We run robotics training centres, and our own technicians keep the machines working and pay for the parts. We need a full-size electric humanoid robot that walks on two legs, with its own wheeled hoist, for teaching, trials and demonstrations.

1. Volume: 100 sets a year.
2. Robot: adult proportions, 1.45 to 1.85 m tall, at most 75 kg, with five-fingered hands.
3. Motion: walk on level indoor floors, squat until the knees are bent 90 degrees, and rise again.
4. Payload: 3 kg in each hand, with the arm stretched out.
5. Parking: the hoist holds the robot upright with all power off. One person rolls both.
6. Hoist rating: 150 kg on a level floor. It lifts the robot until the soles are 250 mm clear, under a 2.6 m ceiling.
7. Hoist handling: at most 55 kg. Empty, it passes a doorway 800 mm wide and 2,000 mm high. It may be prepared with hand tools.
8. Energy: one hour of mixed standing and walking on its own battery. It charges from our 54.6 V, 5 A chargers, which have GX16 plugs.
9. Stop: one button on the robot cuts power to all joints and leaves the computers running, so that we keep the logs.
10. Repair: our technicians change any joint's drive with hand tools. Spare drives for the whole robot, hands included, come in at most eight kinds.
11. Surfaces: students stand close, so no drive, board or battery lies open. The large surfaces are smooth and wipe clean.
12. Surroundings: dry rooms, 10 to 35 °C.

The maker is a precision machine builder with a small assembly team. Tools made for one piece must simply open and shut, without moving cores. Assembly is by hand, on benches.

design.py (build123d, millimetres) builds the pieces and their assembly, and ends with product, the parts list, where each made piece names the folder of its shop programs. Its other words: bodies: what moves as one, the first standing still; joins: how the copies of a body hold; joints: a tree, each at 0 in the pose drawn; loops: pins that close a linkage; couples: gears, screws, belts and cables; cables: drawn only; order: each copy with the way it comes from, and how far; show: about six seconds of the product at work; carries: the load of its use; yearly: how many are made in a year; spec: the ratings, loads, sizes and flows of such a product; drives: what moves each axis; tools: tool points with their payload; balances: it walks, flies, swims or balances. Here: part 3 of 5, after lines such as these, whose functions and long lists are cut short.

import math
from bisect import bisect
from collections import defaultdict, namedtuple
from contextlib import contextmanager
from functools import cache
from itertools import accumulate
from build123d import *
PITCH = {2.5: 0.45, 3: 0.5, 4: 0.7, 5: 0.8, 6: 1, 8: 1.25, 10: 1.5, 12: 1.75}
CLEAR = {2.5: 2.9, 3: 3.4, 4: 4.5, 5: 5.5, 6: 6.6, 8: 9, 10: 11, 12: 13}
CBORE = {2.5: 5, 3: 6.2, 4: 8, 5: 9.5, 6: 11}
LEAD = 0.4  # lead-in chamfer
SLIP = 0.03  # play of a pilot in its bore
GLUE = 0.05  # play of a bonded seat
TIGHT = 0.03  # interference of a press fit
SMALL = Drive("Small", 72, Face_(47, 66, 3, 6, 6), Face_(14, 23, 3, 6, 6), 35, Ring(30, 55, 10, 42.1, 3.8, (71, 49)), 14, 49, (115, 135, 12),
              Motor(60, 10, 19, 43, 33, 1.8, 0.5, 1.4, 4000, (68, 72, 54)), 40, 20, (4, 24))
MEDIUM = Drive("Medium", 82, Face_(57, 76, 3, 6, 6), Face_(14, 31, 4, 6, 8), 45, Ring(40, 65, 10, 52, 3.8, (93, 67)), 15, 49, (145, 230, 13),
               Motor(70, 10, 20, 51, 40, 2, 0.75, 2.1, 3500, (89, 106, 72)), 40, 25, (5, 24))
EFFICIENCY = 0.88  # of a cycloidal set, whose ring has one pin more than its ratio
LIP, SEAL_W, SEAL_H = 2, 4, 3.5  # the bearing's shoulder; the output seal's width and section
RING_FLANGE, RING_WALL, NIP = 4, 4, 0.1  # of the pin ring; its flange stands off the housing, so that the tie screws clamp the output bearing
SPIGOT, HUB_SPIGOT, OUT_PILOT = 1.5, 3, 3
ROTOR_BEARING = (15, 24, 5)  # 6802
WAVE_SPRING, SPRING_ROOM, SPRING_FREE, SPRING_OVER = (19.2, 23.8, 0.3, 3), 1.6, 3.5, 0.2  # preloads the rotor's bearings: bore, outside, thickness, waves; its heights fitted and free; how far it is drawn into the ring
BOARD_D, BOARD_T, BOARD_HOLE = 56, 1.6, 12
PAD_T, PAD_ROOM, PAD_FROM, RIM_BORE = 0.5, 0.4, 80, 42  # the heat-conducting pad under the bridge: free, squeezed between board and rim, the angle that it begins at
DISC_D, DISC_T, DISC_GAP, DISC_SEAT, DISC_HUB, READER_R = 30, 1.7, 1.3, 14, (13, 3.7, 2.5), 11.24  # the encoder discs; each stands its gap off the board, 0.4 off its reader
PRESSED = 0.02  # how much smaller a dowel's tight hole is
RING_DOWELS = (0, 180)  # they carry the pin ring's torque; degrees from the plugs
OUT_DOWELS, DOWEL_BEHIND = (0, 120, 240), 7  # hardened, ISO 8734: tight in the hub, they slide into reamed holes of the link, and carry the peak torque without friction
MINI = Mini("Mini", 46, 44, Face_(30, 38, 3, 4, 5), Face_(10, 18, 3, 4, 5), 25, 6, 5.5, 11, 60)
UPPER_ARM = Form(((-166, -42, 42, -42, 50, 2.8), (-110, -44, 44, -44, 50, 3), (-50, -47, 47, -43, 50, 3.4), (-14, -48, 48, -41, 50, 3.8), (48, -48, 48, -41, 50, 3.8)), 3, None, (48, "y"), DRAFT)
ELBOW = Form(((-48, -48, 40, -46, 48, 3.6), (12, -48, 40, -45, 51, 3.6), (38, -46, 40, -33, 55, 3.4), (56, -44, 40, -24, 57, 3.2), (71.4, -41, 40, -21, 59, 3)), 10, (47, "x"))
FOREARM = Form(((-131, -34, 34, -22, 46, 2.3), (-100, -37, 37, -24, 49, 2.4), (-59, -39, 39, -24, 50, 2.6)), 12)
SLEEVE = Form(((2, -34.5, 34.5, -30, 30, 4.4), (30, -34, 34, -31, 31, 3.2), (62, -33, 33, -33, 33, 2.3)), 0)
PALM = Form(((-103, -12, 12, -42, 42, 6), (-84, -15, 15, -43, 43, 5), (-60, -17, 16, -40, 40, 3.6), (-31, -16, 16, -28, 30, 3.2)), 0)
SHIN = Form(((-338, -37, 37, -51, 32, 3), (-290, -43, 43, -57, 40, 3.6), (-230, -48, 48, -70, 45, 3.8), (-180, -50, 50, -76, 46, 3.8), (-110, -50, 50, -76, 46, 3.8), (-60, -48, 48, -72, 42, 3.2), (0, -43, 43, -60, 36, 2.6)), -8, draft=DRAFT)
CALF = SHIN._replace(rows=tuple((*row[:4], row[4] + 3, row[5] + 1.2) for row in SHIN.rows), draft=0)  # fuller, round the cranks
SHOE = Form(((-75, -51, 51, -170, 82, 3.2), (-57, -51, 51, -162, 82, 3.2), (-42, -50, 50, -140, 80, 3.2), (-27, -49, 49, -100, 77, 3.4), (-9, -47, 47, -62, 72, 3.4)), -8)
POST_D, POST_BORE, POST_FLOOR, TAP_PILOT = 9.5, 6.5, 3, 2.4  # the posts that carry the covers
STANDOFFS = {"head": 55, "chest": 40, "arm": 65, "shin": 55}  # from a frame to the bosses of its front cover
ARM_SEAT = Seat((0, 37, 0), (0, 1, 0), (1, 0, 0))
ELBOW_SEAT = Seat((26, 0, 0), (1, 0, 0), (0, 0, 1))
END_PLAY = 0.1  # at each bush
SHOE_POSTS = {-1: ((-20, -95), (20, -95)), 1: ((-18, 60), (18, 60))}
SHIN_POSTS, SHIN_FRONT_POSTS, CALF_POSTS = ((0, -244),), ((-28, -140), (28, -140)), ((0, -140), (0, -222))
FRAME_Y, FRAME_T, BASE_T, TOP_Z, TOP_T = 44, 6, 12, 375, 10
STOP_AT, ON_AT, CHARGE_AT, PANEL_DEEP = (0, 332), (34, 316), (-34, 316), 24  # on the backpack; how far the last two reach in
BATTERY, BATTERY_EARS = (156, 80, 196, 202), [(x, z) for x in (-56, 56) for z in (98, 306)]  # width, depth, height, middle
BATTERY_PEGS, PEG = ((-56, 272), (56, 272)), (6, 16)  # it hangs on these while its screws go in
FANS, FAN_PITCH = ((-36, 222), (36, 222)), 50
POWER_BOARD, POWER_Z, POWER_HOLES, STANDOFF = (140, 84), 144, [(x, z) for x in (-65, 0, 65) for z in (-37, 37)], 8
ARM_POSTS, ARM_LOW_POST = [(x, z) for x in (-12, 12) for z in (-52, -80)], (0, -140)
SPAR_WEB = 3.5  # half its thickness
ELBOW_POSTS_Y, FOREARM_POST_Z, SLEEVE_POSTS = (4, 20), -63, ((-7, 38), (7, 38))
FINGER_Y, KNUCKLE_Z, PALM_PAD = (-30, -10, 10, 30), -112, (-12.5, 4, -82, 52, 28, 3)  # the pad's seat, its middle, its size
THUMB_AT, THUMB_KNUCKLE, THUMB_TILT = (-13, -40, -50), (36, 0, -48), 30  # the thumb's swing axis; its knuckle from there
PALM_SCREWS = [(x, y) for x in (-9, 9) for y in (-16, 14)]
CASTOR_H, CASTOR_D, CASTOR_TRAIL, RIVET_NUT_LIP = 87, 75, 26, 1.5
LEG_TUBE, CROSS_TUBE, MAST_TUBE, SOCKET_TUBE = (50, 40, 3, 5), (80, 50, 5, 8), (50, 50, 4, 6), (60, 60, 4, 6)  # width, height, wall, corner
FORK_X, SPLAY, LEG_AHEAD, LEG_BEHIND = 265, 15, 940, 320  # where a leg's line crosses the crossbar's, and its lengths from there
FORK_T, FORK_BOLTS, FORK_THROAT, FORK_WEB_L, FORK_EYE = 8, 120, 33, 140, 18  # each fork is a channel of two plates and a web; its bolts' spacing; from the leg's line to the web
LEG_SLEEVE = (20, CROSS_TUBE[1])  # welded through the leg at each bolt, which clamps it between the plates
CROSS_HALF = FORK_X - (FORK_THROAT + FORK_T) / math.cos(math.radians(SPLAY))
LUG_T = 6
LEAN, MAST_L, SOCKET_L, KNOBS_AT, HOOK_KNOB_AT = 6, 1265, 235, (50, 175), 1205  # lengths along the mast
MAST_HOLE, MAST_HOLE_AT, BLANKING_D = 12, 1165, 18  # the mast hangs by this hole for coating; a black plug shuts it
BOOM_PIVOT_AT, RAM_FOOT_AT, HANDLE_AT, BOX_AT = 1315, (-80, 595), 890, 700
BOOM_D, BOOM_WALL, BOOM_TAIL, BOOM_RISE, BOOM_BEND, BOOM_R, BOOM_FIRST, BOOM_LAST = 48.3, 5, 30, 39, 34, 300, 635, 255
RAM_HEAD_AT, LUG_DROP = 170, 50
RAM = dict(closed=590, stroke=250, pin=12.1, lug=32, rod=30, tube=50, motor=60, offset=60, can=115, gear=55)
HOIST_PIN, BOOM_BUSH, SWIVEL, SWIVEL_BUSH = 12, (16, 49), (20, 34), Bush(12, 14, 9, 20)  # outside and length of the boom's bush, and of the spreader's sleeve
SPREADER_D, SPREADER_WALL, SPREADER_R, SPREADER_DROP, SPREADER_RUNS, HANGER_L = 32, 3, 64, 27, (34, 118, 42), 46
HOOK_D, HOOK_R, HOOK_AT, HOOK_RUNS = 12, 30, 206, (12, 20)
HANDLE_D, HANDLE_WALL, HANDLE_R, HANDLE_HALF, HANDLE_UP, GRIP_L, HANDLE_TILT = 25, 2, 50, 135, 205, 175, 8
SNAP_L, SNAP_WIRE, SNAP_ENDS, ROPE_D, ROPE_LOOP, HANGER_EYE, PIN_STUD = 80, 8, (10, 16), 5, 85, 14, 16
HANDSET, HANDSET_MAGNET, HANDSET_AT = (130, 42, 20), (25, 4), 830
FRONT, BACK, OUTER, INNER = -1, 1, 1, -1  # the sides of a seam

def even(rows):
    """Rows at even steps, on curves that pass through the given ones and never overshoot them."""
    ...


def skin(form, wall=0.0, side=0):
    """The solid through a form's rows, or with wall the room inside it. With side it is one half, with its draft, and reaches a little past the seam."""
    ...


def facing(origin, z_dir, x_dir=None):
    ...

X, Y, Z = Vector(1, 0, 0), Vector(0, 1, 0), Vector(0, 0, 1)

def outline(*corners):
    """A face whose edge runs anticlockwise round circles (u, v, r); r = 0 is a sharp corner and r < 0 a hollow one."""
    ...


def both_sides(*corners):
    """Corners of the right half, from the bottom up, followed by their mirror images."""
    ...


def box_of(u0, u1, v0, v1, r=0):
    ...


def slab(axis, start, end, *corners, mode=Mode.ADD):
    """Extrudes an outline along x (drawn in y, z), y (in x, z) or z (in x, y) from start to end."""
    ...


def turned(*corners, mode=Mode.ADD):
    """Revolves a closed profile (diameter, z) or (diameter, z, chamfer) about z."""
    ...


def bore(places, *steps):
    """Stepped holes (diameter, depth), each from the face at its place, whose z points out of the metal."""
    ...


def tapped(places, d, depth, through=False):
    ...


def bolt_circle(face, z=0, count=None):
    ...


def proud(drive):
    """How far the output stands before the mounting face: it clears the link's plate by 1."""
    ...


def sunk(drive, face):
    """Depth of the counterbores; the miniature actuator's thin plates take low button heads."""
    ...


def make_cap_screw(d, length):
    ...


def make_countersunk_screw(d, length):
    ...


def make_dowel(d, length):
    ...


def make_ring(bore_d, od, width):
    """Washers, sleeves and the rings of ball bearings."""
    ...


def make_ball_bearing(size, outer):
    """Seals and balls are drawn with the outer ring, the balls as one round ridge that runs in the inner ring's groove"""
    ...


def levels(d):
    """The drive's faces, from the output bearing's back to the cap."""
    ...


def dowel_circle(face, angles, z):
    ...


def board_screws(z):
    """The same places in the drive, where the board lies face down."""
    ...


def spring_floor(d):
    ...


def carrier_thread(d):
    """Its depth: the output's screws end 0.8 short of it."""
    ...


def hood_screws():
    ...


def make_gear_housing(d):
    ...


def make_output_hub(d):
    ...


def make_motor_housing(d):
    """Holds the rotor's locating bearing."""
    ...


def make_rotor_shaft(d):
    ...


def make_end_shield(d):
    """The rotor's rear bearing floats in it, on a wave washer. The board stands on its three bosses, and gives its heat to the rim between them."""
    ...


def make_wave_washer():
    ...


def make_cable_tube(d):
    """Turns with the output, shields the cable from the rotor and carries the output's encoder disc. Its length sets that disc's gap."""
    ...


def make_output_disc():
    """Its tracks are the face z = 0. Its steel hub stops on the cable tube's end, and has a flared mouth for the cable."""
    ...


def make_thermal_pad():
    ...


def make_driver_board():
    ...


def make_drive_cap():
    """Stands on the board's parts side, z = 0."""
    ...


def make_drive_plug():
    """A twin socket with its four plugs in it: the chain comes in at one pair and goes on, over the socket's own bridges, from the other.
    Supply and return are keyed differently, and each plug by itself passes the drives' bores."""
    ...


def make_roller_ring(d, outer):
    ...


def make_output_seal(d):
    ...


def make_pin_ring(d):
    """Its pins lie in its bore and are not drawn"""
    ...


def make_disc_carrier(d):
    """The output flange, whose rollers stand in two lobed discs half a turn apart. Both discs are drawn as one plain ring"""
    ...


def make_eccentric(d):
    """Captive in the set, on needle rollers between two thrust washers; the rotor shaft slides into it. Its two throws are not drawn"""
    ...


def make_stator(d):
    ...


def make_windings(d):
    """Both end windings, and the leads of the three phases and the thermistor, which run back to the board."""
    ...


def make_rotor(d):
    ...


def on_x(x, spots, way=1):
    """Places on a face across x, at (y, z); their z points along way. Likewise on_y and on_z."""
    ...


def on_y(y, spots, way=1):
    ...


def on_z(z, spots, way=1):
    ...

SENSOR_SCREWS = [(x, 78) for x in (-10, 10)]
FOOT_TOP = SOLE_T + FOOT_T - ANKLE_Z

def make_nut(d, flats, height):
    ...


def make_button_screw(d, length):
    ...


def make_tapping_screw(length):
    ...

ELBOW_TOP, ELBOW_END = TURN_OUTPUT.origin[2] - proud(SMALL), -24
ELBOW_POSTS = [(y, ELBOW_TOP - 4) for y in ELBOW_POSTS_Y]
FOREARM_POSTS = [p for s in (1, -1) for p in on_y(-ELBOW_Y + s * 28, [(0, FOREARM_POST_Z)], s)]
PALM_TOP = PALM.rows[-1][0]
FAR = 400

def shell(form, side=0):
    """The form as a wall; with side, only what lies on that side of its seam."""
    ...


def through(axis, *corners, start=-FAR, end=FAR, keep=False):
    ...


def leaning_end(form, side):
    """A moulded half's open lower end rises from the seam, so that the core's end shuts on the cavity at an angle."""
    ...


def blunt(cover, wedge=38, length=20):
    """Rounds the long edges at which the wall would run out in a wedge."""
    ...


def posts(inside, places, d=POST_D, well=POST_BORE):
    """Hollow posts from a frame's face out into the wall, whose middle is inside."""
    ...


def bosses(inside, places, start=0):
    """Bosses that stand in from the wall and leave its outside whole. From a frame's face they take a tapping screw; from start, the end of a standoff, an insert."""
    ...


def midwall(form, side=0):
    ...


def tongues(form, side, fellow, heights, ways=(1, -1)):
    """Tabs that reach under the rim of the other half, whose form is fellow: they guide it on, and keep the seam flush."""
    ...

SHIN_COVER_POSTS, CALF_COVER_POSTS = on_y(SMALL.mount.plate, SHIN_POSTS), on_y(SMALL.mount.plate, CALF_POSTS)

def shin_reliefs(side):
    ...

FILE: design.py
@cache
def make_shin_cover(side):
    with BuildPart() as cover:
        shell(SHIN if side == FRONT else CALF, side)
        shin_reliefs(side)
        if side == FRONT:
            leaning_end(SHIN, side)
            bosses(midwall(SHIN, side), on_y(0, SHIN_POSTS + SHIN_FRONT_POSTS, -1), STANDOFFS["shin"])
        else:
            blunt(cover)
            posts(midwall(CALF, side), SHIN_COVER_POSTS + CALF_COVER_POSTS)
            tongues(CALF, side, SHIN, (-85, -190, -290))
    return cover.part


@cache
def make_shoe(side):
    with BuildPart() as shoe:
        shell(SHOE, side)
        if side == FRONT:
            blunt(shoe)
            posts(midwall(SHOE, side), on_z(FOOT_TOP, SHOE_POSTS[side]))
        else:  # a ledge across the heel
            add(Solid.make_box(FAR, FAR, POST_FLOOR, Plane((-FAR / 2, 52, FOOT_TOP))).intersect(midwall(SHOE, side)).solids())
            bore(on_z(FOOT_TOP + POST_FLOOR, SHOE_POSTS[side]), (CLEAR[3], POST_FLOOR))
    return shoe.part


ARM_COVER_POSTS, ARM_LOW_POSTS = (on_y(ARM_SEAT.origin[1] + MEDIUM.mount.plate, spots) for spots in (ARM_POSTS, [ARM_LOW_POST]))


def shoulder_relief():
    """The upper arm's frame and the shoulder bracket stand out of the back cover here."""
    through("x", (55, -56, 0), (55, 60, 0), (29, 60, 0), (39, -18, 10))


@cache
def make_upper_arm_cover(side):
    with BuildPart() as cover:
        shell(UPPER_ARM, side)
        if side == FRONT:
            leaning_end(UPPER_ARM, side)
            bosses(midwall(UPPER_ARM, side), on_y(ARM_SEAT.origin[1], ARM_POSTS, -1), STANDOFFS["arm"])
        else:
            shoulder_relief()
            posts(midwall(UPPER_ARM, side), ARM_COVER_POSTS + ARM_LOW_POSTS)
            tongues(UPPER_ARM, side, UPPER_ARM, (-15, -80, -150))
    return cover.part


@cache
def make_elbow_cover():
    """Slides on from the inside of the arm."""
    with BuildPart() as cover:
        shell(ELBOW)
        through("x", (0, 0, 39), (35, ELBOW_TOP - 8, 0), (35, 90, 0), (-10, 90, 0), (-10, ELBOW_TOP - 8, 0), start=0)
        through("x", *box_of(-FAR, FAR, -FAR, 90), start=ELBOW_SEAT.origin[0] + SMALL.mount.plate)
        posts(midwall(ELBOW), on_x(ELBOW_END, ELBOW_POSTS, -1), 8.4, 6.2)
    return cover.part


@cache
def make_forearm_cover():
    with BuildPart() as cover:
        shell(FOREARM)
        posts(midwall(FOREARM), FOREARM_POSTS, 8.4, 6.2)
        slab("z", FOREARM.rows[-1][0], 0, *box_of(-60, 60, -60, 60), mode=Mode.SUBTRACT)
    return cover.part


@cache
def make_sleeve(side):
    with BuildPart() as sleeve:
        shell(SLEEVE, side)
        if side == FRONT:
            bosses(midwall(SLEEVE, side), on_y(-SPAR_WEB, SLEEVE_POSTS, -1))
        else:
            posts(midwall(SLEEVE, side), on_y(SPAR_WEB, SLEEVE_POSTS), 8.6, 6.2)
    return sleeve.part


# ---------------------------------------------------------------- hands
FINGER_MOTOR, FINGER_SHAFT, FINGER_W = (14, 12, 36), (4, 1.5), 18  # its case across, along its shaft, and above it; the D shaft and its flat
LEVER_T, LINK_T, HAND_PLAY, FINGER_PAD = 2.5, 1.5, 0.2, (12, 22, 1.5)
LEVER_FROM = FINGER_W / 2 - LEVER_T
MIDDLE_JOINT, LINK_ANCHOR, HORN = (0, -36), (-9.5, -4), (3.5, 6)  # from the knuckle; the horn from the middle joint
LINK_L = math.dist(LINK_ANCHOR, (HORN[0], MIDDLE_JOINT[1] + HORN[1]))
LEVER_PIN, LINK_PIN, TONGUE_W, LUG_W, TIP_FACE = 3, 2, 8, 12, -6
PIN_ROOM = 0.3  # round the levers' pins in a printed piece; adhesive fills it
LEVERS = {"Finger lever": ((-4.5, -24, 3), (*MIDDLE_JOINT, 5)), "Thumb lever": ((0, -14), (0, -22, 4))}  # their two pins, and the metal round those
MOTOR_SCREW = facing((10, 0, 15), X, Z).location  # its head's seat, from the knuckle
MOTOR_THREAD = Pos(FINGER_MOTOR[0] / 2 - MOTOR_SCREW.position.X, 0, 0) * MOTOR_SCREW
HAND_BOARD = (8, 34, 22)
# At a knuckle y is the axis, the motor lies along z, and the digit curls toward -x. The thumb's base has x outward and swings about z.
KNUCKLES, THUMB_BASE = [Pos(0, y, KNUCKLE_Z) for y in FINGER_Y], facing(THUMB_AT, Z, -Y).location
SWING_MOTOR, FLEX_MOTOR = facing((0, 0, 0), -X, -Y).location, Pos(THUMB_KNUCKLE) * Rot(0, -THUMB_TILT, 0)  # from the thumb's base


def tip_angle(bent):
    """How far the link has curled the middle joint when the knuckle is bent so far."""
    to = (Rot(0, -bent, 0) * Pos(LINK_ANCHOR[0], 0, LINK_ANCHOR[1])).position - Vector(MIDDLE_JOINT[0], 0, MIDDLE_JOINT[1])
    horn = math.hypot(*HORN)
    return math.degrees(math.atan2(to.X, to.Z) + math.acos((to.length**2 + horn**2 - LINK_L**2) / (2 * to.length * horn)) - math.atan2(*HORN))


def motor_pockets(places):
    w, d, top = FINGER_MOTOR
    for place in places:
        add(Solid.make_box(w + HAND_PLAY, d + 2 * HAND_PLAY, top + HAND_PLAY, Plane((-w / 2 - HAND_PLAY, -d / 2 - HAND_PLAY, 0))).moved(place), mode=Mode.SUBTRACT)
        bore([place * MOTOR_SCREW * Pos(0, 0, 8)], (CBORE[2.5] + 0.4, 8), (CLEAR[2.5], 13))


def link_slot(*corners):
    slab("y", -LINK_T / 2 - HAND_PLAY, LINK_T / 2 + HAND_PLAY, *corners, mode=Mode.SUBTRACT)


@cache
def link_lug():
    """Anchors a digit's link in front of its knuckle."""
    with BuildPart() as lug:
        slab("y", -LUG_W / 2, LUG_W / 2, (*LINK_ANCHOR, 2.4), (LINK_ANCHOR[0] + 2.4, 14, 0), (PALM_PAD[0], 14, 0))
        link_slot(*box_of(-FINGER_W, 0, -FINGER_W, LINK_ANCHOR[1] + 3.5))
        bore(on_y(LUG_W / 2, [LINK_ANCHOR]), (LINK_PIN + GLUE, LUG_W))
    return lug.part


@cache
def make_palm():
    (x, y, z), (seat, pad_y, pad_z, pad_w, pad_h, _), top = THUMB_AT, PALM_PAD, FINGER_MOTOR[2]
    pad = box_of(pad_y - pad_w / 2 - 0.5, pad_y + pad_w / 2 + 0.5, pad_z - pad_h / 2 - 0.5, pad_z + pad_h / 2 + 0.5, 6.5)
    with BuildPart() as palm:
        add(skin(PALM))
        slab("y", y + 10, y + top + 16, *box_of(x - 12, x + 5, z - 10, z + 10, 5))  # the ball of the thumb
        slab("z", z - 10, z + 10, *box_of(-2 * FINGER_W, x + 9, 2 * y, y + 10, 2), mode=Mode.SUBTRACT)
        slab("x", seat, seat + 3, *pad)
        slab("x", seat - 6, seat, *pad, mode=Mode.SUBTRACT)
        add([link_lug().moved(place) for place in KNUCKLES])
        motor_pockets([*KNUCKLES, THUMB_BASE * SWING_MOTOR])
        slab("z", -70, PALM_TOP, *box_of(-4.2, 4.2, -23, 20, 2), mode=Mode.SUBTRACT)  # the hand's board
        slab("x", -4.2, 4.2, *both_sides((33, -76, 0), (33, -66, 0), (18, -56, 0)), mode=Mode.SUBTRACT)  # the motors' leads
        slab("z", z - 3, z + 3, *box_of(x - 3, 0, y + top - 2, y + top + 12, 2), mode=Mode.SUBTRACT)
        slab("z", z - 17, z - 12.5, (x, y, 5), (0, -22, 3), mode=Mode.SUBTRACT)
        bore(on_z(PALM_TOP, PALM_SCREWS), (TAP_PILOT, 11))
    return palm.part


@cache
def make_thumb_base():
    """Is pinned between the swing motor's levers, and carries the thumb's own motor."""
    w, d, top = FINGER_MOTOR
    pins = [(-pin[1], 0) for pin in LEVERS["Thumb lever"]]
    with BuildPart() as base:
        with BuildPart(mode=Mode.PRIVATE) as sleeve_:
            slab("z", 9, top + 2, *box_of(-w / 2 - 3, w / 2 + 5, -FINGER_W / 2, FINGER_W / 2, 4))
            add(link_lug())
        add(sleeve_.part.moved(FLEX_MOTOR))
        slab("y", -FINGER_W / 2, FINGER_W / 2, (w / 2 + 4, LEVER_FROM - 2, 2), (w / 2 + 4, -19, 2), (31, -16, 3), (25, LEVER_FROM - 5, 5))
        slab("z", -FINGER_W / 2 - HAND_PLAY, -LEVER_FROM, (0, 0, 6.5), (*pins[1], 4.5), mode=Mode.SUBTRACT)
        motor_pockets([FLEX_MOTOR])
        slab("y", -2, 2, (0, -14.5, 2.5), (17, -15.5, 3.5), mode=Mode.SUBTRACT)  # its lead
        bore(on_z(LEVER_FROM, pins), (LEVER_PIN + PIN_ROOM, FINGER_W - LEVER_T))
    return base.part


def d_shaft(start, end, play=0.0, mode=Mode.ADD):
    d, flat = FINGER_SHAFT
    with BuildSketch(Plane.XZ.offset(-start), mode=Mode.PRIVATE) as section_:
        Circle(d / 2 + play)
        with Locations((0, flat + play + d / 2)):
            Rectangle(2 * d, d, mode=Mode.SUBTRACT)
    extrude(section_.sketch, amount=end - start, dir=Y, mode=mode)


@cache
def make_finger():
    """The first phalanx, between its two levers; the thumb's is the same."""
    with BuildPart() as finger:
        slab("y", -LEVER_FROM, LEVER_FROM, (-5.5, -15.5, 2), (*MIDDLE_JOINT, 7), (5.5, -15.5, 2))
        slab("y", -TONGUE_W / 2 - HAND_PLAY, TONGUE_W / 2 + HAND_PLAY, (*MIDDLE_JOINT, math.hypot(*HORN) + 3.2), mode=Mode.SUBTRACT)
        link_slot((LINK_ANCHOR[0] - 2.2, LINK_ANCHOR[1], 0), (HORN[0] - 2.2, MIDDLE_JOINT[1] + HORN[1], 0), (FINGER_W, MIDDLE_JOINT[1], 0), (FINGER_W, 0, 0))
        bore(on_y(LEVER_FROM, [pin[:2] for pin in LEVERS["Finger lever"]]), (LEVER_PIN + PIN_ROOM, 2 * LEVER_FROM))
    return finger.part


@cache
def make_finger_tip():
    """The two outer phalanges in one piece, drawn from the middle joint; the link curls it by its horn."""
    front, back = (TIP_FACE + 3, -11, 3), (3, -12, 4)
    with BuildPart() as tip:
        slab("y", -FINGER_W / 2, FINGER_W / 2, front, (TIP_FACE + 4.5, -37.5, 4.5), back)
        fillet(tip.faces().filter_by(Plane.XZ).edges(), 2.5)
        slab("y", -TONGUE_W / 2, TONGUE_W / 2, (0, 0, -TIP_FACE), front, back, (*HORN, 2.8))
        link_slot(*box_of(-FINGER_W, FINGER_W, HORN[1] - 2.9, FINGER_W))
        bore(on_y(TONGUE_W / 2, [(0, 0)]), (LEVER_PIN + HAND_PLAY, TONGUE_W))
        bore(on_y(TONGUE_W / 2, [HORN]), (LINK_PIN + GLUE, TONGUE_W))
    return tip.part


@cache
def make_pad(width, height, thick):
    with BuildPart() as pad:
        slab("z", 0, thick, *box_of(-height / 2, height / 2, -width / 2, width / 2, min(6, width / 3)))
    return pad.part


@cache
def make_finger_link():
    """Its anchor is the origin."""
    with BuildPart() as link:
        slab("y", -LINK_T / 2, LINK_T / 2, (0, 0, 2.6), (-5.5, -6, -4), (-5.5, 6 - LINK_L, -4), (0, -LINK_L, 2.6), (5.5, 6 - LINK_L, -4), (5.5, -6, -4))
        bore(on_y(LINK_T / 2, [(0, 0), (0, -LINK_L)]), (LINK_PIN + HAND_PLAY, LINK_T))
    return link.part

@cache
def make_lever(name):
    """One on each end of a motor's D shaft; two pressed pins tie the pair together."""
    with BuildPart() as lever:
        slab("y", -LEVER_T / 2, LEVER_T / 2, (0, 0, 5.5), *(pin for pin in LEVERS[name] if len(pin) > 2))
        d_shaft(-LEVER_T, LEVER_T, GLUE, Mode.SUBTRACT)
        bore(on_y(LEVER_T / 2, [pin[:2] for pin in LEVERS[name]]), (LEVER_PIN - PRESSED, LEVER_T))
    return lever.part


@cache
def make_finger_motor():
    w, d, top = FINGER_MOTOR
    with BuildPart() as motor:
        slab("y", -d / 2, d / 2, (0, 0, w / 2), (w / 2 - 2, top - 2, 2), (2 - w / 2, top - 2, 2))
        slab("y", -d / 2, d / 2, (0, 0, FINGER_SHAFT[0] / 2 + 0.03), mode=Mode.SUBTRACT)
        bore([MOTOR_THREAD], (2.5, 5.5))
    return motor.part


@cache
def make_finger_shaft():
    with BuildPart() as shaft:
        d_shaft(-FINGER_W / 2, FINGER_W / 2)
        slab("y", -LEVER_FROM, LEVER_FROM, (0, 0, FINGER_SHAFT[0] / 2))
    return shaft.part


# ---------------------------------------------------------------- bought units
MINI_BACK = [p * Rot(180, 0, 0) for p in bolt_circle(MINI.mount, -MINI.length)]


@cache
def make_mini_case():
    with BuildPart() as case:
        turned((MINI.flange_d + 0.2, 3), (MINI.mount.pilot - SLIP, 3, LEAD), (MINI.mount.pilot - SLIP, 0), (MINI.od, 0, LEAD), (MINI.od, -MINI.length, LEAD),
               (8.2, -MINI.length), (8.2, -6.1), (MINI.flange_d + 0.2, -6.1))
        bore(bolt_circle(MINI.mount) + MINI_BACK, (3, 7))
        slab("x", MINI.od / 2 - 6, MINI.od, *box_of(-7, 7, -36, -29), mode=Mode.SUBTRACT)  # its two keyed sockets
    return case.part


@cache
def make_mini_output():
    top = proud(MINI)
    with BuildPart() as output:
        turned((MINI.bore, top + 2), (MINI.out.pilot - SLIP, top + 2, LEAD), (MINI.out.pilot - SLIP, top), (MINI.flange_d, top, LEAD), (MINI.flange_d, -6), (8, -6), (8, -MINI.length), (MINI.bore, -MINI.length))
        bore(bolt_circle(MINI.out, top), (3, 7))
    return output.part


@cache
def make_boxed_unit(width, height, depth, holes, fins=0):
    """Its foot is z = 0, with M3 holes."""
    with BuildPart() as unit:
        slab("z", 0, depth, *box_of(-width / 2, width / 2, -height / 2, height / 2, 3))
        for k in range(fins):
            x = (k - (fins - 1) / 2) * width / (fins + 1)
            slab("z", depth * 0.65, depth, *box_of(x - 2.5, x + 2.5, -height, height), mode=Mode.SUBTRACT)
        if holes:
            bore(on_z(0, holes, -1), (3, 6.5))
    return unit.part


SENSOR_H = 11


@cache
def make_inertial_sensor():
    with BuildPart() as sensor:
        slab("z", 0, SENSOR_H, *box_of(-15, 15, -11, 11, 3))
        bore(on_z(SENSOR_H, [(x, 0) for x, _ in SENSOR_SCREWS]), (CLEAR[3], SENSOR_H))
    return sensor.part


@cache
def make_battery():
    """Drawn in the torso's coordinates."""
    w, deep, high, z = BATTERY
    y = FRAME_Y + FRAME_T
    with BuildPart() as battery:
        slab("y", y, y + deep, *box_of(-w / 2, w / 2, z - high / 2, z + high / 2, 26))
        fillet(battery.faces().sort_by(Axis.Y)[-1].edges(), 8)
        for x, ear in BATTERY_EARS:
            slab("y", y, y + 4, (x, ear, 6), (x - math.copysign(8, x), ear + math.copysign(20, z - ear), 9))
        bore(on_y(y + 40, BATTERY_EARS), (8, 36), (CLEAR[4], 40))
        bore(on_y(y, BATTERY_PEGS, -1), (PEG[0] + 0.3, PEG[1] - FRAME_T + 1))
    return battery.part


@cache
def make_fan_frame():
    with BuildPart() as frame:
        slab("z", 0, 15, *box_of(-30, 30, -30, 30, 4))
        slab("z", 0, 15, (0, 0, 28.5), mode=Mode.SUBTRACT)
        slab("z", 0, 2, (0, 0, 12))
        with Locations((0, 0, 1)), PolarLocations(20, 4):
            Box(19, 2.5, 2)
        bore(on_z(15, [(s * FAN_PITCH / 2, t * FAN_PITCH / 2) for s in (1, -1) for t in (1, -1)]), (4.3, 15))
    return frame.part


@cache
def make_fan_rotor():
    with BuildPart() as rotor:
        slab("z", 2, 14, (0, 0, 12))
        with PolarLocations(19, 7), Locations(Location((0, 0, 8.5), (35, 0, 0))):
            Box(16, 13, 0.8)
    return rotor.part


@cache
def make_standoff(length):
    with BuildPart() as standoff:
        with BuildSketch():
            RegularPolygon(2.75, 6, major_radius=False)
        extrude(amount=length)
        turned((0, -5), (3, -5, 0.3), (3, 0), (0, 0))
        bore([Pos(0, 0, length)], (3, min(length - 1, 10)))
    return standoff.part


@cache
def make_power_board():
    w, h = POWER_BOARD
    with BuildPart() as board:
        slab("z", 0, BOARD_T, *box_of(-w / 2, w / 2, -h / 2, h / 2))
        bore(on_z(BOARD_T, POWER_HOLES), (3.2, BOARD_T))
    return board.part


@cache
def make_stop_button():
    """Its collar's seat is z = 0."""
    with BuildPart() as button:
        turned((0, -34), (15, -34), (15, -9.5), (16, -9.5), (16, 0), (20, 0), (20, 6), (14, 6), (14, 12), (30, 14), (30, 20, 2), (0, 22))
    return button.part


@cache
def make_on_button():
    with BuildPart() as button:
        turned((0, -PANEL_DEEP), (15, -PANEL_DEEP), (15, -9.5), (16, -9.5), (16, 0), (18, 0), (18, 1.8, 0.8), (12, 1.8), (12, 1.4), (0, 1.4))
    return button.part


@cache
def make_charging_socket():
    """GX16."""
    with BuildPart() as socket:
        turned((0, -PANEL_DEEP), (12, -PANEL_DEEP), (12, -9.5), (16, -9.5), (16, 0), (19, 0), (19, 2), (16, 2), (16, 7, 0.5), (12.5, 7), (12.5, -4), (0, -4))
    return socket.part


EYE_MIDDLE = 18


@cache
def make_eye_bolt():
    """DIN 580 M8."""
    with BuildPart() as bolt:
        turned((0, -13), (8, -13, 0.75), (8, 0), (20, 0), (20, 2.7), (4.5, 6), (0, 6))
        with Locations(Location((0, 0, EYE_MIDDLE), (90, 0, 0))):
            Torus(14, 4)
    return bolt.part


# ---------------------------------------------------------------- the hoist
def box_tube(size, start, end):
    w, h, wall, r = size
    slab("z", start, end, *box_of(-w / 2, w / 2, -h / 2, h / 2, r))
    slab("z", start, end, *box_of(wall - w / 2, w / 2 - wall, wall - h / 2, h / 2 - wall, r - wall), mode=Mode.SUBTRACT)


def leaning_foot():
    """Saws the lower end so that the tube leans back."""
    slab("x", -50, 50, (-50, -30, 0), (50, -30, 0), (50, 50 * math.tan(math.radians(LEAN)), 0), (-50, -50 * math.tan(math.radians(LEAN)), 0), mode=Mode.SUBTRACT)


def bent(d, wall, *moves):
    """A rod or tube that starts along x and bends in the x-z plane: a number is a straight, a pair (angle, radius) a bend toward +z."""
    at, heading, edges = Vector(0, 0, 0), 0.0, []
    way = lambda a: Vector(math.cos(a), 0, math.sin(a))
    for move in moves:
        if isinstance(move, tuple):
            turn, inward = math.radians(move[0]), math.copysign(math.pi / 2, move[0])
            on = lambda a, centre=at + way(heading + inward) * move[1]: centre - way(a + inward) * move[1]
            edges.append(Edge.make_three_point_arc(at, on(heading + turn / 2), on(heading + turn)))
            heading += turn
        else:
            edges.append(Edge.make_line(at, at + way(heading) * move))
        at = edges[-1] @ 1
    ring = Face(Wire.make_circle(d / 2, Plane.YZ), [Wire.make_circle(d / 2 - wall, Plane.YZ)] if wall else [])
    add(Solid.sweep(ring, Wire(edges)))


def bent_end(*moves):
    """Where such a path ends, as a place whose x runs on along it."""
    place = Location()
    for move in moves:
        if isinstance(move, tuple):
            r = math.copysign(move[1], move[0])
            place = place * Pos(0, 0, r) * Rot(0, -move[0], 0) * Pos(0, 0, -r)
        else:
            place = place * Pos(move, 0, 0)
    return place


CASTORS_AT, RIVET_NUT_D = (LEG_AHEAD - 28, 40 - LEG_BEHIND), 13


@cache
def make_hoist_leg():
    """The middle of its fork is z = 0, its toe toward +z, its top +y."""
    with BuildPart() as leg:
        box_tube(LEG_TUBE, -LEG_BEHIND, LEG_AHEAD)
        bore(on_y(LEG_TUBE[1] / 2, [(0, s * FORK_BOLTS / 2) for s in (1, -1)]), (LEG_SLEEVE[0], LEG_TUBE[1]))
        bore(on_y(-LEG_TUBE[1] / 2, [(0, z) for z in CASTORS_AT], -1), (RIVET_NUT_D, LEG_TUBE[2]))
    return leg.part


@cache
def make_crossbar():
    """Both ends are mitred to the legs' splay."""
    w, slant = CROSS_TUBE[0], CROSS_TUBE[0] * math.tan(math.radians(SPLAY))
    with BuildPart() as bar:
        box_tube(CROSS_TUBE, -FORK_X, FORK_X)
        slab("y", -w, w, (-w, -CROSS_HALF - slant, 0), (w, slant - CROSS_HALF, 0), (w, CROSS_HALF - slant, 0), (-w, CROSS_HALF + slant, 0), mode=Mode.INTERSECT)
    return bar.part


FORK_HOLES = [(0, -FORK_BOLTS / 2)] + [(FORK_BOLTS * math.sin(math.radians(a)), FORK_BOLTS * (math.cos(math.radians(a)) - 0.5)) for a in (0, SPLAY)]


@cache
def make_fork_plate():
    """Two hold each leg, which lies along y. It turns on the front bolt; the rear one sets it wide, or straight for a door."""
    (pivot, wide, narrow), back = ((x, y, FORK_EYE) for x, y in FORK_HOLES), -FORK_THROAT - FORK_T
    with BuildPart() as plate:
        slab("z", -FORK_T / 2, FORK_T / 2, (-100, 0, 6), (back, -FORK_WEB_L / 2, 6), pivot, narrow, wide, (back, FORK_WEB_L / 2, 6), (-86, 50, 6))
        bore(on_z(FORK_T / 2, FORK_HOLES), (CLEAR[12], FORK_T))
    return plate.part


@cache
def make_fork_web():
    """Closes the crossbar's end, and ties the fork's two plates together from bolt to bolt."""
    with BuildPart() as web:
        Box(FORK_WEB_L, CROSS_TUBE[1], FORK_T)
    return web.part


@cache
def make_mast_socket():
    with BuildPart() as socket:
        box_tube(SOCKET_TUBE, -10, SOCKET_L)
        leaning_foot()
        bore(on_x(SOCKET_TUBE[0] / 2, [(0, z) for z in KNOBS_AT]), (CLEAR[10], SOCKET_TUBE[0]))
    return socket.part


BOX_SCREWS = (BOX_AT - 150, BOX_AT + 150)


@cache
def make_mast():
    with BuildPart() as mast:
        box_tube(MAST_TUBE, -10, MAST_L)
        leaning_foot()
        tapped(on_y(MAST_TUBE[1] / 2, [(0, z) for z in BOX_SCREWS]), 4, MAST_TUBE[2], through=True)
        bore(on_x(MAST_TUBE[0] / 2, [(0, MAST_HOLE_AT)]), (MAST_HOLE, MAST_TUBE[2]))
    return mast.part


BOSS_L = 15


@cache
def make_knob_boss(hole=10):
    with BuildPart() as boss:
        turned((hole, 0), (22, 0), (22, BOSS_L, LEAD), (hole, BOSS_L))
    return boss.part


@cache
def make_mast_cheek():
    """The boom's pivot is its origin; y runs up the mast."""
    with BuildPart() as cheek:
        slab("z", -LUG_T / 2, LUG_T / 2, (-12, -118, 5), (12, -118, 5), (0, 0, 26))
        bore(on_z(LUG_T / 2, [(0, 0)]), (HOIST_PIN, LUG_T))
    return cheek.part


def lug(reach, behind, ahead):
    """Its pin is the origin, and its foot lies reach away along -y."""
    with BuildPart() as plate:
        slab("z", -LUG_T / 2, LUG_T / 2, (-behind, -reach, 0), (ahead, -reach, 0), (0, 0, 15))
        bore(on_z(LUG_T / 2, [(0, 0)]), (HOIST_PIN, LUG_T))
    return plate.part


LUG_GAP = RAM["lug"] + 1


@cache
def make_mast_lug():
    return lug(-RAM_FOOT_AT[0] - MAST_TUBE[1] / 2, 70, 15)


@cache
def make_boom_lug():
    return lug(LUG_DROP - math.sqrt(BOOM_D**2 - LUG_GAP**2) / 2, 28, 28)


BOOM_PATH = (BOOM_TAIL + BOOM_FIRST, (-BOOM_BEND, BOOM_R), BOOM_LAST)


@cache
def make_boom():
    with BuildPart() as boom:
        bent(BOOM_D, BOOM_WALL, *BOOM_PATH)
        bore(on_y(BOOM_D / 2, [(BOOM_TAIL, 0)]), (BOOM_BUSH[0], BOOM_D))
    return boom.part


@cache
def make_sleeve_of(size, bore_d, over=0):
    """A plain turned bush about its middle, over its size by over."""
    od, length = size
    with BuildPart() as sleeve_:
        turned((bore_d, -length / 2, LEAD), (od + over, -length / 2, LEAD), (od + over, length / 2, LEAD), (bore_d, length / 2, LEAD))
    return sleeve_.part


def make_boom_bush():
    return make_sleeve_of(BOOM_BUSH, HOIST_PIN + GLUE, TIGHT)


def make_leg_sleeve():
    return make_sleeve_of(LEG_SLEEVE, CLEAR[12], -0.1)


def make_swivel_sleeve():
    return make_sleeve_of(SWIVEL, SWIVEL_BUSH.od, -0.1)


SPREADER_PATH = (SPREADER_RUNS[2], (SPREADER_DROP, SPREADER_R), SPREADER_RUNS[1], (-SPREADER_DROP, SPREADER_R), SPREADER_RUNS[0])
SPREADER_BAR = (*SPREADER_PATH[:-1], 2 * SPREADER_PATH[-1], *SPREADER_PATH[-2::-1])
SPREADER_MIDDLE = bent_end(*SPREADER_PATH).position


@cache
def make_spreader():
    with BuildPart() as bar:
        bent(SPREADER_D, SPREADER_WALL, *SPREADER_BAR)
        bore([Pos(SPREADER_MIDDLE) * Pos(0, 0, SPREADER_D / 2)], (SWIVEL[0], SPREADER_D))
    return bar.part


HOOK_PATH = (HOOK_RUNS[0], (180, HOOK_R), HOOK_RUNS[1])


@cache
def make_spreader_hook():
    with BuildPart() as hook:
        bent(HOOK_D, 0, *HOOK_PATH)
    return hook.part


SWIVEL_HALF = SWIVEL[1] / 2 + 1  # over the bushes' flanges


@cache
def make_hanger(drilled=True):
    """Hangs from the boom's pin, which lies along x. The spreader turns on its shank; washer and nut seat on the shank's end."""
    shank, top, end = SWIVEL_BUSH.bore - SLIP, SWIVEL_HALF + 2 * END_PLAY - HANGER_L, -SWIVEL_HALF - HANGER_L
    with BuildPart() as hanger:
        turned((0, 16), (RAM["rod"], 16, 4), (RAM["rod"], top, 1), (shank, top), (shank, end), (10, end), (10, end - PIN_STUD, 1), (0, end - PIN_STUD))
        if drilled:
            bore(on_x(RAM["rod"] / 2, [(0, (HOIST_PIN - HANGER_EYE) / 2)]), (HANGER_EYE, RAM["rod"]))
    return hanger.part


HANDLE_PATH = (HANDLE_UP, (90, HANDLE_R), 2 * HANDLE_HALF, (90, HANDLE_R), HANDLE_UP)


@cache
def make_handle():
    with BuildPart() as handle:
        bent(HANDLE_D, HANDLE_WALL, *HANDLE_PATH)
    return handle.part


@cache
def make_grip():
    with BuildPart() as grip:
        turned((0, 4), (HANDLE_D + 8, 4, 3), (HANDLE_D + 8, -GRIP_L, 1), (HANDLE_D - 1, -GRIP_L), (HANDLE_D - 1, 0), (0, 0))
    return grip.part


@cache
def make_tube_plug(w, h, wall, r):
    """Its head's seat is z = 0. The ribs that grip the raw bore are drawn as one face"""
    wall -= TIGHT / 2
    with BuildPart() as plug:
        slab("z", 0, 4, *box_of(-w / 2, w / 2, -h / 2, h / 2, r)) if r < w / 2 else slab("z", 0, 4, (0, 0, r))
        slab("z", -12, 0, *box_of(wall - w / 2, w / 2 - wall, wall - h / 2, h / 2 - wall, r - wall)) if r < w / 2 else slab("z", -12, 0, (0, 0, r - wall))
    return plug.part


KNOB_STUD = 20


@cache
def make_knob(lever=False):
    """Its stud's tip is z = 0."""
    with BuildPart() as knob:
        turned((0, 0), (10, 0, 1), (10, KNOB_STUD + 2), (20, KNOB_STUD + 2), (20, KNOB_STUD + 18), (0, KNOB_STUD + 18))
        if lever:
            turned((0, KNOB_STUD + 18), (26, KNOB_STUD + 18), (26, KNOB_STUD + 34, 3), (0, KNOB_STUD + 34))
            slab("y", -6, 6, (0, KNOB_STUD + 26, 7), (-70, KNOB_STUD + 62, 5))
        else:
            slab("z", KNOB_STUD + 18, KNOB_STUD + 31, *((r * math.cos(k * math.pi / 7), r * math.sin(k * math.pi / 7), c) for k in range(14) for r, c in [((17, 4), (23, -4.5))[k % 2]]))
    return knob.part


@cache
def make_hex_bolt(length):
    with BuildPart() as bolt:
        turned((0, -length), (12, -length, 1), (12, 0), (0, 0))
        with BuildSketch():
            RegularPolygon(9, 6, major_radius=False)
        extrude(amount=7.5)
    return bolt.part


@cache
def make_shoulder_screw(length):
    """ISO 7379, with an M10 stud; its head's seat is z = 0."""
    d = HOIST_PIN - SLIP
    with BuildPart() as screw:
        turned((0, -length - PIN_STUD), (10, -length - PIN_STUD, 1), (10, -length), (d, -length), (d, 0), (18, 0), (18, 8, 0.8), (0, 8))
        with BuildSketch(Plane.XY.offset(8)):
            RegularPolygon(3, 6, major_radius=False)
        extrude(amount=-5, mode=Mode.SUBTRACT)
    return screw.part


@cache
def make_lock_nut(d):
    flats, metal, height = {10: (16, 8.4, 11.4), 12: (18, 10.8, 14.4)}[d]
    with BuildPart() as nut:
        add(make_nut(d, flats, metal))
        turned((d, metal), (flats - 1, metal), (flats - 1, height, 1.2), (d, height))
    return nut.part


@cache
def make_rivet_nut():
    """As set in the leg's floor; its lip's underside is z = 0."""
    top = RIVET_NUT_LIP + LEG_TUBE[2]
    with BuildPart() as nut:
        turned((10, 0), (19, 0), (19, RIVET_NUT_LIP), (RIVET_NUT_D, RIVET_NUT_LIP), (RIVET_NUT_D, top + 14), (10, top + 14))
    return nut.part


@cache
def make_castor_stem():
    with BuildPart() as stem:
        turned((0, 15), (10, 15, 1), (10, 0), (22, 0), (22, -6), (10, -6), (10, -30), (0, -30))
    return stem.part


@cache
def make_castor_hood(brake):
    """Swivels under its stem; the wheels trail toward +x."""
    axle = CASTOR_D / 2 - CASTOR_H
    with BuildPart() as hood:
        turned((0, -6), (26, -6), (26, -40), (0, -40))
        slab("y", -13, 13, (CASTOR_TRAIL, axle, 30), (CASTOR_TRAIL, axle + 8, 32), (0, -20, 12))
        bore(on_y(13, [(CASTOR_TRAIL, axle)]), (8.1, 26))
        bore(on_z(-6, [(0, 0)]), (10.1, 25))
        if brake:
            slab("y", -11, 11, (CASTOR_TRAIL + 24, -26, 4), (CASTOR_TRAIL + 52, -18, 2.5))
    return hood.part


@cache
def make_castor_wheels():
    """Both wheels on their axle."""
    one = ((8, 13.3), (CASTOR_D, 13.3, 2), (CASTOR_D, 30, 2), (CASTOR_D - 14, 30), (CASTOR_D - 18, 26), (22, 26), (20, 30), (0, 30))
    with BuildPart() as wheels:
        turned(*one, *((d, -z, *edge) for d, z, *edge in one[::-1]))
    return wheels.part


RAM_LOW = RAM["lug"] / 2 + 7


@cache
def make_ram_housing():
    """The rear pin is the origin and lies along y; the motor stands at -x."""
    r, high = RAM, RAM_LOW + RAM["gear"]
    top = r["closed"] - r["rod"] / 2 - r["pin"] / 2 - 4
    with BuildPart() as housing:
        slab("z", RAM_LOW, high, (0, 0, r["motor"] / 2 + 3), (-r["offset"], 0, r["motor"] / 2 + 3))
        slab("z", high, high + r["can"], (-r["offset"], 0, r["motor"] / 2 - 2))
        slab("y", -r["lug"] / 2, r["lug"] / 2, (0, 0, r["lug"] / 2), (r["lug"] / 2, RAM_LOW, 0), (-r["lug"] / 2, RAM_LOW, 0))
        turned((r["rod"] + 0.3, high), (r["tube"], high), (r["tube"], top - 14), (r["tube"] + 3, top - 14), (r["tube"] + 3, top, 1), (r["rod"] + 0.3, top))
        bore(on_y(r["lug"] / 2, [(0, 0)]), (r["pin"], r["lug"]))
    return housing.part


@cache
def make_ram_rod():
    """Its eye is the origin."""
    r = RAM
    with BuildPart() as rod:
        turned((0, r["rod"] / 2), (r["rod"], r["rod"] / 2, 2), (r["rod"], RAM_LOW + r["gear"] - r["closed"]), (0, RAM_LOW + r["gear"] - r["closed"]))
        bore(on_y(r["rod"] / 2, [(0, 0)]), (r["pin"], r["rod"]))
    return rod.part


@cache
def make_control_box():
    """With its battery and stop button; its back is z = 0."""
    with BuildPart() as box:
        slab("z", 0, 75, *box_of(-52, 52, -135, 135, 14))
        fillet(box.faces().sort_by(Axis.Z)[-1].edges(), 8)
        slab("z", 0, 4, *box_of(-15, 15, -160, 160, 8))
        turned((0, 75), (16, 75), (16, 84), (32, 86), (32, 94, 2), (0, 94))
        bore(on_z(4, [(0, z - BOX_AT) for z in BOX_SCREWS]), (CLEAR[4], 4))
    return box.part


@cache
def make_handset():
    """Its magnet is in the face z = 0, and its cable comes in at the end toward -x."""
    length, width, thick = HANDSET
    with BuildPart() as handset:
        slab("z", 0, thick, *box_of(0, length, -width / 2, width / 2, 12))
        fillet(handset.faces().sort_by(Axis.Z)[-1].edges(), 6)
        for x in (length - 26, length - 54):  # up and down
            slab("z", thick, thick + 1.5, (x, 0, 10))
        bore(on_z(0, [(length / 2, 0)], -1), HANDSET_MAGNET)
    return handset.part


@cache
def make_handset_magnet():
    with BuildPart() as magnet:
        slab("z", 0, HANDSET_MAGNET[1], (HANDSET[0] / 2, 0, HANDSET_MAGNET[0] / 2))
    return magnet.part


def closed_ring(d, *circles):
    path = (Plane.XZ * outline(*circles)).outer_wire()
    with BuildPart() as ring:
        add(Solid.sweep(Face(Wire.make_circle(d / 2, Plane(path @ 0, z_dir=path % 0))), path))
    return ring.part


@cache
def make_snap_hook():
    """DIN 5299 C, with its gate shut; its small end lies round the origin."""
    return closed_ring(SNAP_WIRE, (0, 0, SNAP_ENDS[0]), (0, SNAP_L - SNAP_WIRE - sum(SNAP_ENDS), SNAP_ENDS[1]))


@cache
def make_rope_loop():
    """Lies round a wire at the origin, and another at its far end."""
    return closed_ring(ROPE_D, (0, 0, (HOOK_D + ROPE_D) / 2), (0, ROPE_LOOP, (SNAP_WIRE + ROPE_D) / 2))


# ---------------------------------------------------------------- putting it together
PIECES, SHAPES, PLACES, BODIES = {}, {}, defaultdict(list), defaultdict(list)
JOINS, JOINTS, LOOPS, COUPLES, DRIVES, CABLES, TOOLS, TETHERS, ORDER, MOUNTED, THUMBS = [], [], [], [], [], [], [], [], [[]], {}, {}


def numbers(v):
    return [round(c, 4) + 0.0 for c in Vector(v)]


class Link(namedtuple("Link", "name side pose")):
    """A body, posed as it is parked. Places are given for the left side standing straight; side -1 mirrors them."""

    def place(self, at, even="y"):
        """even names the axis of the piece that it is symmetric across."""
        if self.side < 0:
            p, across = Plane(at), lambda v: Vector(-v.X, v.Y, v.Z)
            at = Plane(across(p.origin), across(p.x_dir) * (-1 if even == "x" else 1), across(p.z_dir) * (-1 if even == "z" else 1)).location
        return self.pose * at

    def point(self, p):
        return self.place(Pos(Vector(p))).position

    def way(self, v):
        return self.point(v) - self.point((0, 0, 0))

    def hinge(self, joint, body, at, axis, limits=None, parked=0, **more):
        """The next link. limits are the axis's own; the product's are measured from the parked angle."""
        hand = {1: "left ", -1: "right ", 0: ""}[self.side]
        pivot, axis = self.point(at), self.way(axis).normalized() * (self.side or 1)
        JOINTS.append({"name": hand + joint, "type": "hinge", "on": self.name, "moves": hand + body, "at": numbers(pivot), "axis": numbers(axis), **more})
        if limits:
            JOINTS[-1]["range"] = [a - parked for a in limits]
        return Link(hand + body, self.side, Location(pivot) * Location((0, 0, 0), tuple(axis), parked) * Location(-pivot) * self.pose), JOINTS[-1]


def made(name, shape, material, finish, **more):
    PIECES[name], SHAPES[name] = {"folder": name.lower().replace(" ", "_"), "material": material, "finish": finish, **more}, shape
    return name


def bought(name, shape, sold_as, material=None, finish=None, grams=None, **more):
    given = {"material": material, "finish": finish, "grams": grams}
    PIECES[name], SHAPES[name] = {"bought": sold_as, **{k: v for k, v in given.items() if v}, **more}, shape
    return name


def thread(place, d, depth, male=False, pitch=None):
    return {"male": male, "d": d, "pitch": pitch or PITCH[d], "from": numbers(place.position), "to": numbers((place * Pos(0, 0, -depth)).position)}


def copy(piece, link, place):
    PLACES[piece].append(place)
    BODIES[link.name].append(f"{piece}-{len(PLACES[piece])}")
    return BODIES[link.name][-1]


def step(copies, *moves):
    """One step of the assembly; the moves lead from the place outward."""
    copies = [copies] if isinstance(copies, str) else list(copies)
    way = {"path": [numbers(m) for m in moves]} if len(moves) > 1 else {"from": numbers(moves[0].normalized()), "travel": round(moves[0].length)} if moves else {}
    ORDER[-1].append({"put": copies, **way})
    return copies


def put(piece, link, at, *moves, even="y"):
    return step(copy(piece, link, link.place(at, even)), *(link.way(m) for m in moves))[0]


@contextmanager
def aside(name, *moves):
    """What is put inside is built on the bench first, and then goes in as one."""
    ORDER.append([])
    yield
    steps = ORDER.pop()
    ORDER[-1].append({"group": name, "steps": steps})
    step("@" + name, *moves)


def along(place, length):
    return Plane(place).z_dir * length


def screws(link, places, d, length, kind="cap", travel=None):
    """Screws at places that are already posed, each with its head's seat at the origin. Every thread in metal without a lock nut gets medium threadlocker."""
    name, shape, standard = {"cap": (f"Screw M{d}x{length}", lambda: make_cap_screw(d, length), f"ISO4762 M{d}x{length}"),
                             "button": (f"Button screw M{d}x{length}", lambda: make_button_screw(d, length), f"ISO7380 M{d}x{length}"),
                             "countersunk": (f"Countersunk screw M{d}x{length}", lambda: make_countersunk_screw(d, length), f"ISO10642 M{d}x{length}"),
                             "tapping": (f"Tapping screw {d}x{length}", lambda: make_tapping_screw(length), f"TAPPING {d}x{length}")}[kind]
    piece = bought(name, shape, standard, finish="blackened steel")
    return step([copy(piece, link, p) for p in places], along(places[0], travel or length + d + 2))


def fasten(link, origin, places, d, length, kind="cap", travel=None):
    """Screws at places that are given from a link's own origin."""
    return screws(link, [link.place(origin * p) for p in places], d, length, kind, travel)


def join(how, first, *others):
    JOINS.extend([first, other, how] for other in others)


def ball_bearing(number, size, outer_link, inner_link, place, move):
    rings = [copy(bought(f"Bearing {number} {ring}", lambda outer=ring == "outer": make_ball_bearing(size, outer), f"BEARING {number}"), link, place) for ring, link in (("outer", outer_link), ("inner", inner_link))]
    return step(rings, move)


def dowels(link, tight_in, places, d, length, travel=20, hardened=False):
    """Dowels at places that are already posed, each with its middle at the origin; they come from where z points."""
    sheet = (f"hardened dowel pin ISO 8734 {d} m6 x {length}", "bearing steel", "ground steel", round(d * d * length / 162, 1)) if hardened else (f"ISO2338 {d}x{length}",)
    piece = bought(f"Dowel {d}x{length}", lambda: make_dowel(d, length), *sheet)
    pins = step([copy(piece, link, p * Pos(0, 0, -length / 2)) for p in places], along(places[0], travel))
    join("press", tight_in, *pins)
    return pins


def rating(d):
    return {"rated": round(d.motor.torque * d.ratio * EFFICIENCY), "peak": round(d.motor.peak * d.ratio * EFFICIENCY), "speed": round(6 * d.motor.rpm / d.ratio), "brake": False}


def build_drive(d, joint, case, out, fixed, at):
    """One drive, built from the output backwards; fixed and at are the posed places of its case and its output. Gives stator and rotor."""
    z, m, r, size = levels(d), d.motor, d.ring, d.name
    front, back, flipped = along(at, 40), along(at, -60), Rot(180, 0, 0)
    rotor = Link(joint["name"] + " rotor", 0, Location())
    JOINTS.append({"name": rotor.name, "type": "hinge", "on": case.name, "moves": rotor.name, "at": numbers(at.position), "axis": joint["axis"]})
    bearing = f"crossed roller bearing {r.bore} x {r.od} x {r.width}, split outer ring"
    gears = f"cycloidal reducer, component set {r.od}, {d.ratio} to 1, {d.ratio + 1} pins, two discs, hollow eccentric"
    motor = f"frameless torque motor {m.od} x {m.stack}, bore {m.bore}, {m.torque} N m, {m.rpm} rpm at 48 V, with thermistor"
    tracks, pin_l = f"magnetic nonius encoder disc {DISC_D}, 32 and 31 pole pairs, on a steel back", 2 * d.mount.screw + 2
    part = lambda name, shape, material, finish: made(f"{size} {name}", lambda: shape(d), material, finish)
    unit = lambda name, shape, *sheet, **more: bought(f"{size} {name}", lambda: shape(d), *sheet, **more)

    housing, = step(copy(part("gear housing", make_gear_housing, "aluminium 7075-T6", BLACK_ALLOY), case, fixed))
    _, inner = step([copy(bought(f"{size} roller bearing {ring}", lambda o=ring == "outer": make_roller_ring(d, o), bearing, "bearing steel", "ground steel", grams), link, at * Pos(0, 0, z.bearing))
                     for ring, link, grams in zip(("outer", "inner"), (case, out), r.grams)], back)
    seal, = step(copy(unit("output seal", make_output_seal, f"rotary shaft seal G {d.flange_d} x {d.flange_d + 2 * SEAL_H:g} x {SEAL_W}", "rubber NBR", "black rubber", 3), case, at), front)
    hub, = step(copy(part("output hub", make_output_hub, "aluminium 7075-T6", HARD_ALLOY), out, at), front)
    pins = dowels(out, hub, [at * p for p in dowel_circle(d.out, OUT_DOWELS, d.dowel[1] / 2 - LIP - HUB_SPIGOT - DOWEL_BEHIND)], *d.dowel, 40, hardened=True)
    dowels(case, housing, [fixed * p * flipped for p in dowel_circle(d.mount, RING_DOWELS, z.gear + 0.3 + pin_l / 2)], d.mount.screw, pin_l)
    dowels(case, housing, [fixed * Pos(d.mount.pcd / 2, 0, SEAL_W - pin_l / 2)], d.mount.screw, pin_l)  # clocks the drive on its seat
    holes = [thread(p, d.out.screw, carrier_thread(d)) for p in bolt_circle(d.out, -LIP - HUB_SPIGOT - NIP)]
    _, carrier, eccentric = step([copy(unit("pin ring", make_pin_ring, gears, "alloy steel", "grey steel", d.gear_grams[0]), case, fixed),
                                  copy(unit("disc carrier", make_disc_carrier, gears, "alloy steel", "bright steel", d.gear_grams[1], threads=holes), out, at),
                                  copy(unit("eccentric", make_eccentric, gears, "alloy steel", "bright steel", d.gear_grams[2]), rotor, at)], back)
    with aside(joint["name"] + " motor", back):  # its bearings and disc are pressed while an anvil still reaches them; its shaft then slides into the eccentric
        can, = step(copy(part("motor housing", make_motor_housing, "aluminium 6061-T6", BLACK_ALLOY), case, fixed))
        first = ball_bearing(6802, ROTOR_BEARING, case, rotor, at * Pos(0, 0, z.web), back)
        with aside(joint["name"] + " shaft", back):  # a sleeve through the housing's web backs the front bearing's inner ring
            shaft, = step(copy(part("rotor shaft", make_rotor_shaft, "aluminium 7075-T6", "aluminium"), rotor, at))
            second = ball_bearing(6802, ROTOR_BEARING, case, rotor, at * Pos(0, 0, spring_floor(d) + SPRING_ROOM), back)
        stator, windings, magnets = step([copy(unit("stator", make_stator, motor, "laminated silicon steel", "steel", m.grams[0]), case, at * Pos(0, 0, z.stack_end)),
                                          copy(unit("windings", make_windings, motor, "copper, potted", "copper", m.grams[1]), case, fixed),
                                          copy(unit("rotor", make_rotor, motor, "steel ring with neodymium magnets", "nickel", m.grams[2]), rotor, at * Pos(0, 0, z.stack_end - 2))], back)
        with aside(joint["name"] + " end shield", back):  # it slides over the rear bearing's outer ring
            step(copy(part("end shield", make_end_shield, "aluminium 6061-T6", BLACK_ALLOY), case, fixed))
            spring = f"bearing preload wave washer for bore {ROTOR_BEARING[1]}, free height {SPRING_FREE}, 65 N at {SPRING_ROOM}"
            step(copy(bought("Wave washer", make_wave_washer, spring, "spring steel", "blackened steel", 0.4, flexible=True), case, fixed * Pos(0, 0, spring_floor(d))), front)
        # a clamp holds the shield home, and the shaft's nose stands on the anvil
        fast, = step(copy(bought("Rotor encoder disc", lambda: make_ring(DISC_SEAT, DISC_D, DISC_T), tracks, "steel and rubber ferrite", "dark grey", 5), rotor, at * Pos(0, 0, z.rim + DISC_GAP)), back)
    screws(case, [fixed * p * flipped for p in bolt_circle(d.mount, z.flange)], d.mount.screw, d.tie_l)
    tube, = step(copy(part("cable tube", make_cable_tube, "stainless steel 304", "stainless steel"), out, at), along(at, -110))
    step(copy(made("Thermal pad", make_thermal_pad, "silicone", "grey rubber"), case, fixed * Pos(0, 0, z.rim + PAD_ROOM - PAD_T)), back)
    board, = step(copy(made("Driver board", make_driver_board, "FR4", "green"), case, fixed * Pos(0, 0, z.rim) * flipped), back)
    plug, = step(copy(bought("Drive plug", make_drive_plug, "bridged twin socket with four keyed 3.5 mm lamella plugs for wire to 4 mm2, 50 A, 150 A peak", "PA6", "yellow plastic", 9), case, fixed * Pos(0, 0, z.board) * flipped), back)
    slow, = step(copy(bought("Output encoder disc", make_output_disc, tracks + " with hub", "steel and rubber ferrite", "dark grey", 7), out, at * Pos(0, 0, z.board - DISC_GAP) * flipped), back)
    step(copy(made("Drive cap", make_drive_cap, "PC-ABS V0", BLACK), case, fixed * Pos(0, 0, z.board) * flipped), back)
    screws(case, [fixed * p for p in board_screws(z.cap + 3)], 2.5, 10)

    join("press", housing, seal)
    join("press", inner, hub, carrier)  # light seats; the output's screws clamp the ring between the two shoulders
    join("press", shaft, first[1], second[1], fast)
    join("press", tube, slow)  # both discs are drawn off by their steel backs, which frees the board and the end shield
    join("press", can, first[0])
    join("glue", can, stator)
    join("glue", shaft, magnets, eccentric)  # the eccentric slides on, with a retaining compound that can be drawn apart
    join("glue", carrier, *pins)  # the same compound beds the dowels, so that they have no play
    join("glue", tube, hub)
    join("solder", board, plug, windings)
    COUPLES.append({"follows": rotor.name, "drive": joint["name"], "ratio": d.ratio * (-1 if joint["on"] == case.name else 1), "between": [eccentric, carrier], "unit": True})
    return [stator, magnets]


def fit_drive(d, joint, case, out, seat, *moves, clock=0, hood=None):
    """Builds a drive, brings it to its seat and screws it on. seat is in the robot's coordinates; clock turns the plugs."""
    fixed, m = case.place(seat * Rot(0, 0, clock)), d.mount
    MOUNTED[joint["name"]] = d, case, out, seat * Rot(0, 0, clock)
    with aside(joint["name"] + " drive", *(case.way(v) for v in moves)):
        motor = build_drive(d, joint, case, out, fixed, out.place(seat))
        if hood:
            step(copy(hood[0], case, case.place(seat * Rot(0, 0, clock), hood[1])), along(fixed, -100))
            screws(case, [fixed * p * Pos(0, 0, POST_FLOOR) for p in hood_screws()], 3, 6)
    screws(case, [fixed * p for p in bolt_circle(m, m.plate - sunk(d, m))], m.screw, {3: 10, 4: 12}[m.screw])
    return motor


def fit_mini(joint, case, out, seat, *moves, clock=0, by_its_back=False):
    name = f"hollow-shaft servo actuator {MINI.od} x {MINI.length}, 50 to 1, {MINI.peak} N m, 48 V, CAN with switchable terminator, two encoders"
    fixed = case.place(seat * Rot(0, 0, clock))
    MOUNTED[joint["name"]] = MINI, case, out, seat * Rot(0, 0, clock)
    pair = [copy(bought("Mini actuator case", make_mini_case, name, "aluminium", BLACK_ALLOY, 190, threads=[thread(p, 3, 7) for p in bolt_circle(MINI.mount) + MINI_BACK]), case, fixed),
            copy(bought("Mini actuator output", make_mini_output, name, "steel", "steel", 60, threads=[thread(p, 3, 7) for p in bolt_circle(MINI.out, proud(MINI))]), out, out.place(seat))]
    step(pair, *(case.way(v) for v in moves))
    if by_its_back:
        screws(case, [fixed * p * Pos(0, 0, 5) for p in MINI_BACK], 3, 10)
    else:
        screws(case, [fixed * p for p in bolt_circle(MINI.mount, MINI.mount.plate - sunk(MINI, MINI.mount))], 3, 8, "button")
    DRIVES.append({"joint": joint["name"], "by": pair, "rated": MINI.rated, "peak": MINI.peak, "speed": 6 * MINI.rpm, "brake": False})


def drive(d, joint, case, out, seat, *moves, **more):
    """A drive that sits on its joint's own axis."""
    DRIVES.append({"joint": joint["name"], "by": fit_drive(d, joint, case, out, seat, *moves, **more), **rating(d)})
